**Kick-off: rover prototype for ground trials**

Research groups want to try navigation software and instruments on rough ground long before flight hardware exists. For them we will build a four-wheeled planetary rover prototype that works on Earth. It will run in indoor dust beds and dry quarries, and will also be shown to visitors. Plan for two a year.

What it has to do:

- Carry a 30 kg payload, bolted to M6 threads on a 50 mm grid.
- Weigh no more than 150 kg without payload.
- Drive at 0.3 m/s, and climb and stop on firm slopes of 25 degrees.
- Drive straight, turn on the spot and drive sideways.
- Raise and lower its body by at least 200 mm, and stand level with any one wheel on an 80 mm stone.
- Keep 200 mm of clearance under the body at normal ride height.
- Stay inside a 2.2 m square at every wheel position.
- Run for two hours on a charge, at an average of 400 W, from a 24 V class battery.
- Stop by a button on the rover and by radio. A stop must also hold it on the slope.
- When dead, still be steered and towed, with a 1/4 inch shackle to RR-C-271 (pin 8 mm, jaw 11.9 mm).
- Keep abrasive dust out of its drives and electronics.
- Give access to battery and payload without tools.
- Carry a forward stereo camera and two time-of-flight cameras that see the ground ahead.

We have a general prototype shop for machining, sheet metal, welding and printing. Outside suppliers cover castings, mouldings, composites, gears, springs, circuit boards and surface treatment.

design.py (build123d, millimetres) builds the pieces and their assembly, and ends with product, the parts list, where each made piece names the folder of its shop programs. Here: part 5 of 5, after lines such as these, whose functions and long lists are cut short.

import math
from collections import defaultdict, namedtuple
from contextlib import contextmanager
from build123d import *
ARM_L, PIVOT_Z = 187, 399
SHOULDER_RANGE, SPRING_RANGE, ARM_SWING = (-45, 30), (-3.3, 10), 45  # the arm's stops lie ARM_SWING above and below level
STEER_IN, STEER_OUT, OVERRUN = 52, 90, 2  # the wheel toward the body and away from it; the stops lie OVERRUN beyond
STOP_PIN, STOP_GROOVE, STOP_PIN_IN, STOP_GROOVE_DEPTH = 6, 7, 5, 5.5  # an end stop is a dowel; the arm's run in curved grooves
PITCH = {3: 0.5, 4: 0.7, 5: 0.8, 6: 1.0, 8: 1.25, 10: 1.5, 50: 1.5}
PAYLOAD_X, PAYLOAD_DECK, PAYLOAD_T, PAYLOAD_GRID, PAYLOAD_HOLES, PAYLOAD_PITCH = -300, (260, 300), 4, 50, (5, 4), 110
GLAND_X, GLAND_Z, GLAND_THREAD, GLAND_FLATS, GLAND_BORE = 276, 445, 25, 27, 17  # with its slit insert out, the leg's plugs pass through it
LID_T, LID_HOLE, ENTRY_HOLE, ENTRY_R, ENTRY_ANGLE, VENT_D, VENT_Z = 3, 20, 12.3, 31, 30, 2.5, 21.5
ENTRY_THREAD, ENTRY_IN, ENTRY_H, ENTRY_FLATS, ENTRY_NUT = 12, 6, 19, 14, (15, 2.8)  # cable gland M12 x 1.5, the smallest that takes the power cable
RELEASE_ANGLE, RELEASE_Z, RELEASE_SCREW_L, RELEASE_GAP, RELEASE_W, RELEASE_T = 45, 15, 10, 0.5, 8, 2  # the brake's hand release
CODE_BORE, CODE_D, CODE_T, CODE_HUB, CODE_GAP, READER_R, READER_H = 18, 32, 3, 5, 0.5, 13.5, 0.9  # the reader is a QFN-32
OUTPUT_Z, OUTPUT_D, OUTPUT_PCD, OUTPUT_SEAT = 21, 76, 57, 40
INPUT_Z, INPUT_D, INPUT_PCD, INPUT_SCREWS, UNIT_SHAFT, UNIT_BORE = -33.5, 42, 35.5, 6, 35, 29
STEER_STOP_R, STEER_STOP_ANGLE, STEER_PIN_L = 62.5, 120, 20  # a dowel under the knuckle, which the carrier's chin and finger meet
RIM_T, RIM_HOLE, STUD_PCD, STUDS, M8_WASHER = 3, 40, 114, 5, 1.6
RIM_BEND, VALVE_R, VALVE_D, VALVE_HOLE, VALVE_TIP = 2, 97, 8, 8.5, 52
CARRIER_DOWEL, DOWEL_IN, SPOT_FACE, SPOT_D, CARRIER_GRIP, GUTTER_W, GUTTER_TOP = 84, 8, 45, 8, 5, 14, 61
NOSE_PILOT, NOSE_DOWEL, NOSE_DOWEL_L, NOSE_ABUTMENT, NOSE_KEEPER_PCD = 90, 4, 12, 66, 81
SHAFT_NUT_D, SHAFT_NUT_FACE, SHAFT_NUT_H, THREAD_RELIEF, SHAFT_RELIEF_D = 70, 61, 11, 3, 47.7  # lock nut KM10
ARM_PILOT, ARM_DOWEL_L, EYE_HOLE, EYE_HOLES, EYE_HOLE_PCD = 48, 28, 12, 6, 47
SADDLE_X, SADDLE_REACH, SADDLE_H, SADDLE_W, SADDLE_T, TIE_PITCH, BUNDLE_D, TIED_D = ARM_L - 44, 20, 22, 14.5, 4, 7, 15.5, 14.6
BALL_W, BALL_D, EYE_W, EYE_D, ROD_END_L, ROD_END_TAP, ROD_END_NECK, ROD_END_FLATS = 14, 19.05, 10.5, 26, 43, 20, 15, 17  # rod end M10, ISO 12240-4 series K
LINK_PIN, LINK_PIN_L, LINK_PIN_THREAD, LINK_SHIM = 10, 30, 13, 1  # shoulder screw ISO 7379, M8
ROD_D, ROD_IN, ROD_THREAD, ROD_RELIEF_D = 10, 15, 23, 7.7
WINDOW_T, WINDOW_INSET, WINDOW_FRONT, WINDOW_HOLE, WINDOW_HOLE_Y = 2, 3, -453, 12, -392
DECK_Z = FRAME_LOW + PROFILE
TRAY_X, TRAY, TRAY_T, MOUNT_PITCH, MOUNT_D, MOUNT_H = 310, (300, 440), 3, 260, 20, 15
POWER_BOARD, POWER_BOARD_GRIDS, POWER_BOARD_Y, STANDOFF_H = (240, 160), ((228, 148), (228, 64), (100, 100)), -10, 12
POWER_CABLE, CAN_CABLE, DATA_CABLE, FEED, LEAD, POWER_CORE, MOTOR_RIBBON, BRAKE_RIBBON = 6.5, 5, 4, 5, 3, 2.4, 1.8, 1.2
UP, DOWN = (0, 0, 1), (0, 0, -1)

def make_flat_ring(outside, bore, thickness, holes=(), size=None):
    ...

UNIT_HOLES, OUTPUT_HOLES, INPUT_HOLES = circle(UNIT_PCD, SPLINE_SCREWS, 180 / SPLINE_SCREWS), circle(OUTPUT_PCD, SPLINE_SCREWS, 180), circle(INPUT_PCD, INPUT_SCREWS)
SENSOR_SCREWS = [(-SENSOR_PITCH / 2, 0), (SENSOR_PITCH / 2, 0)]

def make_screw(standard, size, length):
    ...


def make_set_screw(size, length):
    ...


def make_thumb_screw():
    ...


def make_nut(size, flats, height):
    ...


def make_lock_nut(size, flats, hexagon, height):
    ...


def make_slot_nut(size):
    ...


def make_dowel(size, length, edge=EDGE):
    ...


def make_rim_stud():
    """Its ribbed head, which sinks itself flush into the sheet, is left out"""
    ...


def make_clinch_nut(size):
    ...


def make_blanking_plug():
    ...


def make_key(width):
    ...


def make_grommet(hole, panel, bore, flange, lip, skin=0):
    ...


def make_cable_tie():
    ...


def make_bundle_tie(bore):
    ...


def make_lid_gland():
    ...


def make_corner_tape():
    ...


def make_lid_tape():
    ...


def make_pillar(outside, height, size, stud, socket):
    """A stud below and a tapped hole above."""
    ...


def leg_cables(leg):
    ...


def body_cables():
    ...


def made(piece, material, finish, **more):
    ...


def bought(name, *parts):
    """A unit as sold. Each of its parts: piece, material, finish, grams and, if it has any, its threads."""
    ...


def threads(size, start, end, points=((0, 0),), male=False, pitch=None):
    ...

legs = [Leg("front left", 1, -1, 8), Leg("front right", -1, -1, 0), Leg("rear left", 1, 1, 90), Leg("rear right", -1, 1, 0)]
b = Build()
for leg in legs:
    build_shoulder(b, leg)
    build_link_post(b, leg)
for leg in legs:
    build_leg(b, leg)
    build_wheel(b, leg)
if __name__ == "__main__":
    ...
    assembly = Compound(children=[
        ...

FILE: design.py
        *b.copies("Lid gland", make_lid_gland()),  # Lid gland
        *b.copies("Panel nut M12", make_nut(ENTRY_THREAD, *ENTRY_NUT)),  # Panel nut M12
        *b.copies("Panel nut M20", make_nut(20, 24, 3)),  # Panel nut M20
        *b.copies("Panel nut M22", make_nut(22, 27, 5)),  # Panel nut M22
        *b.copies("Panel nut M25", make_nut(GLAND_THREAD, 30, 3.5)),  # Panel nut M25
        *b.copies("Sensor grommet", make_grommet(WINDOW_HOLE, WINDOW_T, 8, 16, 2)),  # Sensor grommet
        *b.copies("Blind grommet", make_grommet(LID_HOLE, LID_T, 15, 25, 2, skin=0.8)),  # Blind grommet
        *b.copies("Cable tie", make_cable_tie()),  # Cable tie
        *b.copies("Bundle tie", make_bundle_tie(TIED_D)),  # Bundle tie
        *b.copies("Loop tie", make_bundle_tie(POWER_CABLE + CAN_CABLE)),  # Loop tie
        *b.copies("Blanking plug", make_blanking_plug()),  # Blanking plug
        *b.copies("Corner tape", make_corner_tape()),  # Corner tape
        *b.copies("Lid tape", make_lid_tape()),  # Lid tape
        *b.copies("Rubber mount M6", make_pillar(MOUNT_D, MOUNT_H, 6, 10, 6)),  # Rubber mount M6
        *b.copies("Standoff", make_pillar(6, STANDOFF_H, 3, 5, 8)),  # Standoff
        *b.copies("Slot nut M6", make_slot_nut(6)),  # Slot nut M6
        *b.copies("Slot nut M8", make_slot_nut(8)),  # Slot nut M8
        *b.copies("Key 4", make_key(4)),  # Key 4
        *b.copies("Key 5", make_key(5)),  # Key 5
        *b.copies("Dowel 4x12", make_dowel(NOSE_DOWEL, NOSE_DOWEL_L)),  # Dowel 4x12
        *b.copies("Dowel 5x16", make_dowel(5, 2 * DOWEL_IN)),  # Dowel 5x16
        *b.copies("Dowel 6x20", make_dowel(STOP_PIN, STEER_PIN_L)),  # Dowel 6x20
        *b.copies("Dowel 6x28", make_dowel(STOP_PIN, ARM_DOWEL_L, 0.7)),  # Dowel 6x28
        *b.copies("Rim stud", make_rim_stud()),  # Rim stud
        *b.copies("Clinch nut M4", make_clinch_nut(4)),  # Clinch nut M4
        *b.copies("Clinch nut M6", make_clinch_nut(6)),  # Clinch nut M6
        *b.copies("Lock nut M6", make_lock_nut(6, 10, 5.2, 7)),  # Lock nut M6
        *b.copies("Jam nut M10", make_nut(10, 16, 5)),  # Jam nut M10
        *b.copies("Wheel nut M8", make_lock_nut(8, 13, 6.8, 9.2)),  # Wheel nut M8
        *b.copies("Lock nut M4", make_lock_nut(4, 7, 3.2, 5)),  # Lock nut M4
        *b.copies("Washer M8", make_flat_ring(16, 8.4, M8_WASHER)),  # Washer M8
        *b.copies("Button screw M3x8", make_screw("ISO7380", 3, 8)),  # Button screw M3x8
        *b.copies("Button screw M4x6", make_screw("ISO7380", 4, 6)),  # Button screw M4x6
        *b.copies("Button screw M4x10", make_screw("ISO7380", 4, 10)),  # Button screw M4x10
        *b.copies("Button screw M6x12", make_screw("ISO7380", 6, 12)),  # Button screw M6x12
        *b.copies("Button screw M8x16", make_screw("ISO7380", 8, 16)),  # Button screw M8x16
        *b.copies("Cap screw M3x5", make_screw("ISO4762", 3, 5)),  # Cap screw M3x5
        *b.copies("Cap screw M3x20", make_screw("ISO4762", 3, 20)),  # Cap screw M3x20
        *b.copies("Cap screw M3x25", make_screw("ISO4762", 3, 25)),  # Cap screw M3x25
        *b.copies("Cap screw M3x30", make_screw("ISO4762", 3, 30)),  # Cap screw M3x30
        *b.copies("Cap screw M3x50", make_screw("ISO4762", 3, 50)),  # Cap screw M3x50
        *b.copies("Cap screw M4x8", make_screw("ISO4762", 4, 8)),  # Cap screw M4x8
        *b.copies("Cap screw M4x10", make_screw("ISO4762", 4, 10)),  # Cap screw M4x10
        *b.copies("Cap screw M4x12", make_screw("ISO4762", 4, 12)),  # Cap screw M4x12
        *b.copies("Cap screw M4x16", make_screw("ISO4762", 4, 16)),  # Cap screw M4x16
        *b.copies("Cap screw M4x25", make_screw("ISO4762", 4, 25)),  # Cap screw M4x25
        *b.copies("Cap screw M5x10", make_screw("ISO4762", 5, 10)),  # Cap screw M5x10
        *b.copies("Cap screw M5x16", make_screw("ISO4762", 5, 16)),  # Cap screw M5x16
        *b.copies("Cap screw M5x35", make_screw("ISO4762", 5, 35)),  # Cap screw M5x35
        *b.copies("Cap screw M5x45", make_screw("ISO4762", 5, 45)),  # Cap screw M5x45
        *b.copies("Cap screw M6x8", make_screw("ISO4762", 6, 8)),  # Cap screw M6x8
        *b.copies("Cap screw M6x12", make_screw("ISO4762", 6, 12)),  # Cap screw M6x12
        *b.copies("Cap screw M6x14", make_screw("ISO4762", 6, 14)),  # Cap screw M6x14
        *b.copies("Cap screw M6x18", make_screw("ISO4762", 6, 18)),  # Cap screw M6x18
        *b.copies("Cap screw M6x20", make_screw("ISO4762", 6, 20)),  # Cap screw M6x20
        *b.copies("Cap screw M6x30", make_screw("ISO4762", 6, 30)),  # Cap screw M6x30
        *b.copies("Cap screw M8x14", make_screw("ISO4762", 8, 14)),  # Cap screw M8x14
        *b.copies("Cap screw M8x16", make_screw("ISO4762", 8, 16)),  # Cap screw M8x16
        *b.copies("Cap screw M8x20", make_screw("ISO4762", 8, 20)),  # Cap screw M8x20
        *b.copies("Cap screw M8x30", make_screw("ISO4762", 8, 30)),  # Cap screw M8x30
        *b.copies("Cap screw M8x45", make_screw("ISO4762", 8, 45)),  # Cap screw M8x45
        *b.copies("Sunk screw M3x25", make_screw("ISO10642", 3, 25)),  # Sunk screw M3x25
        *b.copies("Sunk screw M5x50", make_screw("ISO10642", 5, 50)),  # Sunk screw M5x50
        *b.copies("Sunk screw M6x20", make_screw("ISO10642", 6, 20)),  # Sunk screw M6x20
        *b.copies("Sunk screw M8x20", make_screw("ISO10642", 8, 20)),  # Sunk screw M8x20
        *b.copies("Set screw M3x6", make_set_screw(3, 6)),  # Set screw M3x6
        *b.copies("Release screw", make_set_screw(6, RELEASE_SCREW_L)),  # Release screw
        *b.copies("Thumb screw", make_thumb_screw()),  # Thumb screw
    ])

    joints, loops, couples, drives = [], [], [], []
    for leg in legs:
        lift, roll = [0, -leg.sx, 0], [1, 0, 0]  # a positive angle lifts the wheel, or rolls it forward
        hinges = [("spring", "chassis", leg.casing, leg.shoulder, lift, SPRING_RANGE),
                  ("shoulder", leg.casing, leg.arm, leg.shoulder, lift, SHOULDER_RANGE),
                  ("pivot", leg.arm, leg.knuckle, leg.pivot, lift, None),
                  ("link", "chassis", leg.link, leg.lower, lift, None),
                  ("steering", leg.knuckle, leg.carrier, leg.drum, UP, sorted((-STEER_IN * leg.hand, STEER_OUT * leg.hand))),
                  ("wheel", leg.carrier, leg.wheel, leg.drive, roll, None),
                  ("shoulder rotor", leg.casing, f"{leg.name} shoulder rotor", leg.shoulder_head, lift, None),
                  ("steering rotor", leg.knuckle, f"{leg.name} steering rotor", leg.drum, UP, None),
                  ("wheel rotor", leg.carrier, f"{leg.name} wheel rotor", leg.drive, roll, None)]
        # The steering's inward stop keeps the tyre off the body at any height of the arm, up to the arm's own stop
        # A spring's droop lets its wheel down into a hollow, or raises that corner of the body
        in_series = {"spring": "shoulder", "shoulder": "spring", "pivot": "spring", "link": "spring"}
        joints += [{"name": f"{leg.name} {name}", "type": "hinge", "on": on, "moves": moves, "at": place.position, "axis": axis, **({"range": span} if span else {}),
                    **({"after": {f"{leg.name} {in_series[name]}": 0}} if name in in_series else {})} for name, on, moves, place, axis, span in hinges]
        loops.append({"between": [leg.link, leg.knuckle], "at": (leg.lower * Pos(ARM_L, 0)).position, "axis": lift})
        # Motor torque x ratio x efficiency, or the reducer's own limit: 1.6 x 160 x 0.65 at the shoulder, 0.75 x 100 x 0.7 at the wheel.
        for name, ratio, rated, peak, speed in (("shoulder", 160, 166, 364, 5), ("steering", 160, 67, 176, 30), ("wheel", 100, 52, 147, 84)):
            couples.append({"follows": f"{leg.name} {name} rotor", "drive": f"{leg.name} {name}", "ratio": -ratio, "between": leg.gears[name], "unit": True})
            drives.append({"joint": f"{leg.name} {name}", "by": leg.motors[name], "rated": rated, "peak": peak, "speed": speed, "brake": True})

    def every(joint, value):
        return {f"{leg.name} {joint}": value(leg) for leg in legs}

    standards = {"Cap": "ISO4762 {} 12.9", "Button": "ISO7380 {} 10.9", "Sunk": "ISO10642 {} 10.9", "Set": "ISO4026 {}"}
    grommet = {"material": "rubber", "finish": "black rubber", "flexible": True}
    product = {
        "name": "Four-wheeled lunar rover breadboard",
        "yearly": 2,
        "pieces": {
            **made("Upper rail", "aluminium 6063-T6", "aluminium"),
            **made("Lower rail", "aluminium 6063-T6", "aluminium"),
            **made("End rail", "aluminium 6063-T6", "aluminium"),
            **made("Cross member", "aluminium 6063-T6", "aluminium"),
            **made("Post", "aluminium 6063-T6", "aluminium"),
            **made("Corner block", "aluminium 6061-T6", "aluminium"),
            **made("Brace", "aluminium 6063-T6", "aluminium"),
            **made("Brace plate", "aluminium 5052-H32", "aluminium"),
            **made("Tow lug", "aluminium 6061-T6", "aluminium"),
            **made("Brake ring", "aluminium 6061-T6", "aluminium"),
            **made("Board ring", "aluminium 6061-T6", "aluminium"),
            **made("Drum lid", "aluminium 6061-T6", "aluminium"),
            **made("Steering housing", "aluminium 6061-T6", "aluminium"),
            **made("Cable liner", "aluminium 6061-T6", "aluminium"),
            **made("Liner foot", "aluminium 6061-T6", "aluminium"),
            **made("Wheel motor housing", "aluminium 6061-T6", "aluminium"),
            **made("Drive housing", "aluminium 6061-T6", "aluminium"),
            **made("Shoulder plate", "aluminium 6061-T6", "aluminium"),
            **made("Mirrored shoulder plate", "aluminium 6061-T6", "aluminium"),
            **made("Gear housing", "aluminium 6061-T6", "aluminium"),
            **made("Bearing cap", "aluminium 6061-T6", "aluminium"),
            **made("Shoulder motor housing", "aluminium 6061-T6", "aluminium"),
            **made("Shoulder cap", "aluminium 6061-T6", "aluminium"),
            **made("Spring seat", "aluminium 6061-T6", "aluminium"),
            **made("Bump post", "aluminium 6061-T6", "aluminium"),
            **made("Stop block", "aluminium 6061-T6", "aluminium"),
            **made("Pivot retainer", "aluminium 6061-T6", "aluminium"),
            **made("Side sill", "aluminium 6061-T6", "aluminium"),
            **made("End sill", "aluminium 6061-T6", "aluminium"),
            **made("Side bar", "aluminium 6061-T6", "aluminium"),
            **made("Front bar", "aluminium 6061-T6", "aluminium"),
            **made("Rear bar", "aluminium 6061-T6", "aluminium"),
            **made("Lid bar", "aluminium 6061-T6", "aluminium"),
            **made("Shoulder nose", "aluminium 7075-T6", "aluminium"),
            **made("Arm", "aluminium 7075-T6", "aluminium"),
            **made("Knuckle", "aluminium 7075-T6", "aluminium"),
            **made("Carrier", "aluminium 7075-T6", "aluminium"),
            **made("Hub", "aluminium 7075-T6", "aluminium"),
            **made("Link post", "aluminium 7075-T6", "aluminium"),
            **made("Reaction lever", "aluminium 7075-T6", "aluminium"),
            **made("Spring ledge", "aluminium 7075-T6", "aluminium"),
            **made("Outer spacer", "aluminium 7075-T6", "aluminium"),
            **made("Inner spacer", "aluminium 7075-T6", "aluminium"),
            **made("Encoder sleeve", "aluminium 7075-T6", "aluminium"),
            **made("Floor", "aluminium 5052-H32", "aluminium"),
            **made("Side panel", "aluminium 5052-H32", "aluminium"),
            **made("Front panel", "aluminium 5052-H32", "aluminium"),
            **made("Rear panel", "aluminium 5052-H32", "aluminium"),
            **made("Gusset", "aluminium 5052-H32", "aluminium"),
            **made("Side stay", "aluminium 5052-H32", "aluminium"),
            **made("End stay", "aluminium 5052-H32", "aluminium"),
            **made("Side cleat", "aluminium 5052-H32", "aluminium"),
            **made("End cleat", "aluminium 5052-H32", "aluminium"),
            **made("Battery cradle", "aluminium 5052-H32", "aluminium"),
            **made("Battery strap", "aluminium 5052-H32", "aluminium"),
            **made("Tray", "aluminium 5052-H32", "aluminium"),
            **made("Payload deck", "aluminium 5052-H32", "aluminium"),
            **made("Inner rim", "aluminium 5052-H32", "#c9c9cc paint"),
            **made("Outer rim", "aluminium 5052-H32", "#c9c9cc paint"),
            **made("Shoulder shaft", "stainless steel 420", "stainless steel"),
            **made("Wheel shaft", "stainless steel 420", "stainless steel"),
            **made("Pivot pin", "stainless steel 420", "stainless steel"),
            **made("Link rod", "stainless steel 420", "stainless steel"),
            **made("Steering rotor shaft", "stainless steel 303", "stainless steel"),
            **made("Wheel rotor shaft", "stainless steel 303", "stainless steel"),
            **made("Shoulder rotor shaft", "stainless steel 303", "stainless steel"),
            **made("Pivot spacer", "stainless steel 303", "stainless steel"),
            **made("Pivot washer", "stainless steel 303", "stainless steel"),
            **made("Hub washer", "stainless steel 303", "stainless steel"),
            **made("Rotor washer", "stainless steel 304", "stainless steel"),
            **made("Wheel cup washer", "stainless steel 304", "stainless steel"),
            **made("Shoulder cup washer", "stainless steel 304", "stainless steel"),
            **made("Bearing keeper", "stainless steel 304", "stainless steel"),
            **made("Nose keeper", "stainless steel 304", "stainless steel"),
            **made("Liner bush", "acetal (POM)", "black plastic"),
            **made("Suspension spring", "spring steel", "red paint"),
            **made("Buffer", "rubber NR", "black rubber"),
            **made("Catch", "PA12", "black plastic"),
            **made("Head bracket", "PA12", "black plastic"),
            **made("Camera bracket", "PA12", "black plastic"),
            **made("Cable saddle", "PA12", "light grey plastic"),
            **made("Coupling holder", "PA12", "light grey plastic"),
            **made("Side backing", "PC", "dark grey plastic"),
            **made("End backing", "PC", "dark grey plastic"),
            **made("Side foil", "PET", "chrome"),
            **made("End foil", "PET", "chrome"),
            **made("Clear lid", "acrylic", "clear"),
            **made("Servo board", "FR4", "green"),
            **made("Power board", "FR4", "green"),
            **bought("frameless servo motor 70 x 10, bore 40, wound for 24 V, 0.75 N m at 7.2 A, 110 W", ("Short motor stator", "laminated silicon steel", "steel", 89),
                     ("Short motor windings", "copper, potted", "copper", 106), ("Short motor rotor", "steel ring with neodymium magnets", "nickel", 72)),
            **bought("frameless servo motor 70 x 25, bore 40, wound for 24 V, 1.6 N m at 8.5 A, 150 W", ("Long motor stator", "laminated silicon steel", "steel", 241),
                     ("Long motor windings", "copper, potted", "copper", 113), ("Long motor rotor", "steel ring with neodymium magnets", "nickel", 149)),
            **bought("strain wave reducer, cup component set 25, 100 to 1, 67 N m", ("Wheel circular spline", "cast iron", "grey steel", 210),
                     ("Wheel flexspline", "alloy steel", "bright steel", 84), ("Wheel wave generator", "bearing steel", "bright steel", 126)),
            **bought("strain wave reducer, high-torque cup component set 32, 160 to 1, 178 N m", ("Shoulder circular spline", "cast iron", "grey steel", 445),
                     ("Shoulder flexspline", "alloy steel", "bright steel", 178), ("Shoulder wave generator", "bearing steel", "bright steel", 267)),
            **bought("strain wave reducer, hollow unit 25, 160 to 1, 67 N m, bore 29", ("Steering reducer", "alloy steel", "grey steel", 1428),
                     ("Steering reducer output", "bearing steel", "bright steel", 420, threads(4, OUTPUT_Z, OUTPUT_Z - 6, OUTPUT_HOLES)),
                     ("Steering reducer input", "alloy steel", "bright steel", 200, threads(3, INPUT_Z, INPUT_Z + 4.5, INPUT_HOLES))),
            **bought("diamond-coated friction shim 40 x 20.5 x 0.2, 8 holes, friction 0.5", ("Wheel friction shim", "steel", "nickel", 1.3)),
            **bought("diamond-coated friction shim 52 x 26.5 x 0.2, 8 holes, friction 0.5", ("Shoulder friction shim", "steel", "nickel", 2.2)),
            **bought("bearing lock nut KM10, M50 x 1.5, DIN 981, with threadlocker", ("Shaft nut", "steel", "steel", 150, threads(50, 0, SHAFT_NUT_H))),
            **bought("slim spring-applied brake 2 N m, 24 V 8 W, bore 20, 60 x 19, with hand release lever", ("Brake", "mild steel S235", "zinc steel", 250), ("Brake disc", "steel hub, disc with linings", "black linings", 30)),
            **bought("slim spring-applied brake 2 N m, 24 V 8 W, bore 20, 60 x 19, without hand release", ("Shoulder brake", "mild steel S235", "zinc steel", 247),
                     ("Shoulder brake disc", "steel hub, disc with linings", "black linings", 30)),
            **bought("magnetic code ring 32 x 18, two tracks, on a hub tapped for a set screw",
                     ("Motor encoder ring", "steel", "blackened steel", 19, [{"male": False, "d": 3, "pitch": PITCH[3], "from": [CODE_D / 2, 0, CODE_HUB / 2], "to": [CODE_BORE / 2, 0, CODE_HUB / 2]}])),
            **bought("magnetic code ring 32 x 14.5, two tracks, push-on hub with a tolerance ring", ("Steering encoder ring", "steel", "blackened steel", 12)),
            **bought("off-axis absolute magnetic encoder chip, 3.3 V", ("Encoder chip", "epoxy", "black plastic", 0.1)),
            **bought("magnetic encoder ring and reader 80, bore 57, absolute 18 bit, CAN, 24 V", ("Shoulder encoder ring", "steel", "blackened steel", 50), ("Shoulder encoder reader", "aluminium", "black paint", 8)),
            "Rotor bearing outer": {"bought": "BEARING 6804, 2RS", "material": "bearing steel", "finish": "steel"},
            "Rotor bearing inner": {"bought": "BEARING 6804, 2RS", "material": "bearing steel", "finish": "steel"},
            "Pivot bearing outer": {"bought": "BEARING 6205, 2RS", "material": "bearing steel", "finish": "blackened steel"},
            "Pivot bearing inner": {"bought": "BEARING 6205, 2RS", "material": "bearing steel", "finish": "steel"},
            **bought("angular contact ball bearing 7005, 25 x 47 x 12, 40 degrees, for a pair back to back", ("Wheel bearing outer", "bearing steel", "ground steel", 50), ("Wheel bearing inner", "bearing steel", "ground steel", 28)),
            **bought("angular contact ball bearing 7910, 50 x 72 x 12, for a pair back to back", ("Shoulder bearing outer", "bearing steel", "ground steel", 82), ("Shoulder bearing inner", "bearing steel", "ground steel", 50)),
            **bought("crossed roller bearing 50 x 80 x 13, split outer ring, 20.9 kN", ("Casing bearing outer", "bearing steel", "ground steel", 157), ("Casing bearing inner", "bearing steel", "ground steel", 113)),
            **bought("rotary shaft seal 55 x 68 x 8, type A, nbr", ("Shoulder seal", "rubber", "black rubber", 21)),
            **bought("rotary shaft seal 40 x 52 x 7, type A, nbr", ("Wheel seal", "rubber", "black rubber", 13)),
            **bought("female rod end M10, right-hand, bore 10, heavy grade, 28 kN", ("Rod end ball", "bearing steel", "chrome", 17),
                     ("Rod end", "zinc steel", "zinc steel", 55, threads(ROD_D, -ROD_END_L, ROD_END_TAP - ROD_END_L))),
            **bought("shoulder screw 10 x 30, M8, ISO 7379, 12.9, with threadlocker", ("Link pin", "alloy steel 12.9", "zinc steel", 32.7, threads(8, -2.8, -LINK_PIN_THREAD, male=True))),
            **bought("shim ring 10 x 16 x 1, steel, DIN 988", ("Link shim", "steel", "steel", 1)),
            **bought("pneumatic tyre 3.00-10, block tread, with inner tube and bent valve, 420 x 95, 150 kg", ("Tyre", "rubber", "#3a3634 rubber", 2300),
                     ("Valve", "brass", "brass", 15, threads(7, VALVE_TIP - 9, VALVE_TIP, male=True, pitch=0.8))),
            **bought("tyre valve dust cap", ("Valve cap", "PP", "black plastic", 1, threads(7, VALVE_TIP - 8, VALVE_TIP, pitch=0.8))),
            **bought("time-of-flight camera 62 x 62 x 68, 12 V 8 W", ("Sensor head", "aluminium", "black paint", 240, threads(4, 0, 8, SENSOR_SCREWS)),
                     ("Sensor heat sink", "aluminium", "#c8282d paint", 110), ("Sensor lens", "coated acrylic", "#2f7f96 plastic", 2)),
            **bought("stereo depth camera, baseline 120, 5 V 2 W", ("Stereo camera", "aluminium", "black paint", 230, threads(4, 0, 8, SENSOR_SCREWS)), ("Camera lens", "coated acrylic", "#1c2a3a plastic", 1)),
            **bought("LiFePO4 battery 25.6 V 40 Ah, 80 A, with BMS protection, thermistor and terminal caps", ("Battery", "ABS", "dark grey plastic", 9500)),
            **bought("fanless computer with CAN and digital inputs, 12 V 30 W", ("Computer", "aluminium", "black paint", 900)),
            **bought("radio modem with safety stop relay, two contacts, 24 V 3 W", ("Radio", "ABS", "yellow plastic", 150)),
            **bought("DC-DC converter 24 V to 12 V and 5 V, 100 W", ("Converter", "aluminium", "aluminium", 300)),
            **bought("DC contactor 100 A with mirror contact, coil 24 V 4 W", ("Contactor", "PBT-GF30", "black plastic", 300)),
            **bought("bolt-down fuse 60 A 32 V in its covered holder", ("Main fuse", "PBT-GF30", "black plastic", 60)),
            **bought("blade fuse 20 A 32 V in its covered holder", ("Logic fuse", "PBT-GF30", "black plastic", 25)),
            **bought("blade fuse 10 A 32 V in its covered holder", ("Charge fuse", "PBT-GF30", "black plastic", 25)),
            **bought("safety relay 24 V 2 W, two channels, monitored reset, 3 outputs of 6 A with doubled force-guided contacts, 1 signal contact, PL e", ("Safety relay", "PA6", "yellow plastic", 190)),
            **bought("aluminium-housed braking resistor 4.7 ohm 200 W", ("Brake resistor", "aluminium", "aluminium", 350)),
            **bought("inertial measurement unit, USB, 5 V 0.5 W", ("Inertial unit", "aluminium", "orange paint", 60)),
            **bought("emergency stop button 22 mm, 40 mm head, twist release, 2 NC, one-piece", ("Stop button", "PA6", "red plastic", 55, threads(22, 0, -13, male=True, pitch=1.5))),
            **bought("push button 22 mm, flush, 1 NO, one-piece", ("Reset button", "PA6", "blue plastic", 25, threads(22, 0, -13, male=True, pitch=1.5))),
            **bought("battery isolator switch 100 A 48 V, panel hole 22", ("Isolator", "PA6", "red plastic", 90, threads(22, 0, -13, male=True, pitch=1.5))),
            **bought("charging socket, keyed, 2 shrouded poles 10 A and a break contact, with cap", ("Charge socket", "PA6", "black plastic", 25, threads(20, 0, -13, male=True, pitch=1.5))),
            **bought("keyed power connector XT30PW, right-angle header and plug, 15 A, 30 A peak", ("Power plug", "PA6", "yellow plastic", 2.5)),
            **bought("keyed connector DF11, 6 poles of 2 A, header and plug", ("CAN plug", "PA6", "black plastic", 0.7)),
            **bought("keyed connector MR30PB, 3 poles, header and plug, 15 A, 30 A peak", ("Motor plug", "PA6", "yellow plastic", 3)),
            **bought("keyed connector PH, 2 poles of 2 A, header and plug", ("Brake plug", "PA6", "white plastic", 0.3)),
            **bought("keyed power connector XT30UPB, upright header and plug, 15 A, 30 A peak", ("Leg plug", "PA6", "yellow plastic", 2)),
            **bought("keyed power connector XT30U, in-line socket and plug, 15 A, 30 A peak", ("Power coupling", "PA6", "yellow plastic", 2)),
            **bought("keyed connector DF11, 6 poles of 2 A, in-line socket and plug", ("CAN coupling", "PA6", "black plastic", 0.9)),
            **bought("brass cable gland M25 x 1.5, bore 17, with a slit insert for four cables with plugs", ("Cable gland", "brass", "brass", 62, threads(GLAND_THREAD, 0, -7, male=True, pitch=1.5))),
            **bought("nickel-plated brass cable gland M12 x 1.5, cable 3 to 7 mm", ("Lid gland", "brass", "nickel", 14.8, threads(ENTRY_THREAD, 0, -ENTRY_IN, male=True, pitch=1.5))),
            **bought("panel lock nut M12 x 1.5", ("Panel nut M12", "brass", "nickel", 1.5, threads(ENTRY_THREAD, 0, ENTRY_NUT[1], pitch=1.5))),
            **bought("panel lock nut M20 x 1.5", ("Panel nut M20", "brass", "nickel", 4, threads(20, 0, 3, pitch=1.5))),
            **bought("panel lock nut M22 x 1.5", ("Panel nut M22", "brass", "nickel", 9, threads(22, 0, 5, pitch=1.5))),
            **bought("panel lock nut M25 x 1.5", ("Panel nut M25", "brass", "nickel", 8.5, threads(GLAND_THREAD, 0, 3.5, pitch=1.5))),
            "Sensor grommet": {"bought": "rubber grommet for a 12 mm hole, 12 x 8, 2 mm panel", **grommet, "grams": 0.9},
            "Blind grommet": {"bought": "rubber grommet, blind, for a 20 mm hole, 20 x 15, 3 mm panel", **grommet, "grams": 2.1},
            "Cable tie": {"bought": "cable tie 3.6 x 140, nylon, 180 N", "material": "PA6", "finish": "black plastic", "grams": 0.3, "flexible": True},
            "Bundle tie": {"bought": "cable tie 3.6 x 100, nylon, 180 N", "material": "PA6", "finish": "black plastic", "grams": 0.3, "flexible": True},
            "Loop tie": {"bought": "cable tie 3.6 x 100, nylon, 180 N", "material": "PA6", "finish": "black plastic", "grams": 0.3, "flexible": True},
            **bought("ribbed blanking plug for a 10 mm hole", ("Blanking plug", "LDPE", "black plastic", 0.4)),
            **bought("polyimide tape 19 mm, self-adhesive", ("Corner tape", "polyimide", "#d9b820 plastic", 2)),
            **bought("double-sided polyimide tape, cut to length", ("Lid tape", "polyimide", "#c9a030 plastic", 20)),

            **bought("rubber buffer mount 20 x 15 M6, stud 10 mm and tapped hole", ("Rubber mount M6", "rubber", "black rubber", 18, threads(6, 0, -10, male=True) + threads(6, MOUNT_H, MOUNT_H - 6))),
            **bought("standoff M3 x 12, male and female", ("Standoff", "brass", "nickel", 2.5, threads(3, 0, -5, male=True) + threads(3, STANDOFF_H, STANDOFF_H - 8))),
            **bought("T-slot nut for profile, slot 8, M6, drop-in with ball, steel", ("Slot nut M6", "mild steel", "zinc steel", 13.8, threads(6, 1.2, -6.4))),
            **bought("T-slot nut for profile, slot 8, M8, drop-in with ball, steel", ("Slot nut M8", "mild steel", "zinc steel", 12.6, threads(8, 1.2, -6.4))),
            **bought("parallel key DIN6885 A 4 x 4 x 10, steel C45", ("Key 4", "steel C45", "steel", 1.1)),
            **bought("parallel key DIN6885 A 5 x 5 x 16, steel C45", ("Key 5", "steel C45", "steel", 2.9)),
            **bought("hardened dowel pin 5 m6 x 16, steel, ISO 8734", ("Dowel 5x16", "hardened steel, 60 HRC", "ground steel", 2.5)),
            **bought("hardened dowel pin 4 m6 x 12, steel, ISO 8734, with retaining compound", ("Dowel 4x12", "hardened steel, 60 HRC", "ground steel", 1.2)),
            **bought("hardened dowel pin 6 m6 x 20, steel, ISO 8734, with retaining compound", ("Dowel 6x20", "hardened steel, 60 HRC", "ground steel", 4.4)),
            **bought("hardened dowel pin 6 m6 x 28, steel, ISO 8734, with retaining compound", ("Dowel 6x28", "hardened steel, 60 HRC", "ground steel", 6.2)),
            "Rim stud": {"bought": "STUD M6x15"},
            "Clinch nut M4": {"bought": "CLINCH M4"},
            "Clinch nut M6": {"bought": "CLINCH M6"},
            "Lock nut M6": {"bought": "ISO7040 M6"},
            "Jam nut M10": {"bought": "ISO4035 M10"},
            "Wheel nut M8": {"bought": "ISO7040 M8"},
            "Lock nut M4": {"bought": "ISO10511 M4"},
            "Washer M8": {"bought": "ISO7089 M8"},
            "Release screw": {"bought": "ISO4026 M6x10 with nylon locking patch", "finish": "zinc steel"},
            **bought("knurled thumb screw M4 x 16, with collar, head 16 x 9.5", ("Thumb screw", "stainless steel", "stainless steel", 9, threads(4, 0, -16, male=True))),
            # The bright screws are coated with zinc flake, not plated
            **{piece: {"bought": standards[piece.split()[0]].format(piece.split()[-1]) + " with threadlocker", "finish": "blackened steel" if piece.endswith("M3x50") else "zinc steel"}
               for piece in b.places if " screw M" in piece},
            "Button screw M4x6": {"bought": "ISO7380 M4x6 10.9 with nylon locking patch", "finish": "zinc steel"},  # fitted dry: it clamps the polycarbonate backing
            "Cap screw M4x8": {"bought": "ISO4762 M4x8 12.9 with nylon locking patch", "finish": "zinc steel"},  # fitted dry: it clamps the radio's ABS case
        },
        "bodies": dict(b.bodies),
        "joins": b.joins,
        "joints": joints,
        "loops": loops,
        "couples": couples,
        "drives": drives,
        "stops": [{"joint": f"{leg.name} spring", "at": angle, "between": pair} for leg in legs for angle, pair in zip(SPRING_RANGE, leg.stops)],
        "springs": [leg.spring for leg in legs],
        "rolls": {"along": [0, -1, 0], "wheels": [[f"{leg.name} wheel", f"Tyre-{k}"] for k, leg in enumerate(legs, 1)]},
        # Supply rails
        #   Battery, 25.6 V, 60 A: battery plus, main fuse, isolator, the contactor's input; 10 mm2. Minus goes straight to the power board.
        #   Charge, 29.2 V, 8 A: socket, its 10 A fuse, the main fuse's outlet; 4 mm2, and minus straight to the battery. It joins ahead of the isolator,
        #     so the rover charges switched off, and a charger feeds nothing else. The socket's break contact cuts the safety relay's supply, so nothing drives while plugged in.
        #   Drive, 25.6 V, 32 A on a slope: contactor, power board, then a 15 A fuse and an XT30 plug for each of the 12 drives.
        #     A 4.7 ohm resistor charges it first; the contactor closes at 85% of the battery's voltage. Above 31 V a chopper sheds up to 200 W into the braking resistor.
        #   Logic, 25.6 V, 16 A at most: the contactor's input, the 20 A fuse beside it, 4 mm2 to a stud of its own on the power board. There each branch has its fuse:
        #     converter, safe rail and payload 7.5 A (VH, 1.5 and 0.75 mm2), radio, safety relay and contactor coil 2 A (XH, 0.34 mm2), shoulder encoders 1 A (DF11, 0.14 mm2).
        #   Safe, 25.6 V, 4.5 A: logic rail, the safety relay's first output, a 2 A fuse for each leg, one core in each CAN cable. It feeds brakes and gate drivers, and no motor can feed it.
        #   12 V, 4 A and 5 V, 1 A: converter to computer, which feeds the two sensor heads, the stereo camera and the inertial unit through their data cables.
        # Loads
        #   Each of the 12 motors (7.2 or 8.5 A, 23 A peak in the phases): the bridge of its own servo board, by three cores through the brake ring to an MR30 plug.
        #   Each of the 12 brakes (24 V, 0.33 A): the safe rail and the low-side switch of that board, by a twin lead with a PH plug.
        #   Each servo board: a power cable (2 x 1.5 mm2 in PUR, 6.5 across, XT30) and a CAN cable (6 x 0.25 mm2, DF11: CAN in, CAN out, safe, reference), each from its own plug on the power board.
        #     That board joins each plug's CAN out to the next one's in, so the 16 nodes lie on one line, and has 120 ohm at both its ends. The wheel's two cables run through the steering's liner.
        #   Motor and steering encoders: chips on the servo boards. Shoulder encoders: a six-core lead (CAN in, CAN out, supply), each from its own plug.
        #   Stop: two channels, each through one contact of the button and one of the radio, into the safety relay. Each of its three outputs is two force-guided contacts in series:
        #     safe rail, precharge, contactor coil. A stop opens all three, so the bridges go dead and all brakes close, downhill too, and nothing feeds round the contactor.
        #     Its signal contact goes to the computer. It closes again only by the reset button, in series with the contactor's mirror contact, and not if any contact has welded.
        # Each lid with its glands and two cables is a harness, plugged at both ends and tested on the bench. Its inner plugs (11.4 and 9.4 across) pass one after the other
        # through the steering's liner (13) and the body's gland (17), to the couplings behind it. A leg is unplugged there, a drive under its lid.
        "cables": [run for leg in legs for run in leg_cables(leg)] + body_cables(),
        "order": b.order,
        "tools": [{"on": "Payload deck-1", "at": [PAYLOAD_X, 0, DECK_Z + PAYLOAD_T], "payload_kg": 30}],
        "spec": {"grams": 150000, "volts": 25.6, "watts": 400, "run_hours": 2},
        "show": [{"move": {"roll": 450, **every("spring", lambda leg: 0)}, "seconds": 1.5},
                 {"move": every("steering", lambda leg: 46 * leg.hand), "seconds": 0.8},
                 {"move": every("steering", lambda leg: STEER_OUT * leg.hand), "seconds": 0.7},
                 *[{"move": {**every("spring", lambda leg: SPRING_RANGE[1] / 2 * (leg is lifted)), **every("shoulder", lambda leg: SHOULDER_RANGE[1] * (leg is lifted))}, "seconds": 0.6}
                   for lifted in (*legs, None)],  # at standstill the arms move only with the wheels turned out
                 {"move": every("steering", lambda leg: 0), "seconds": 1}],
    }
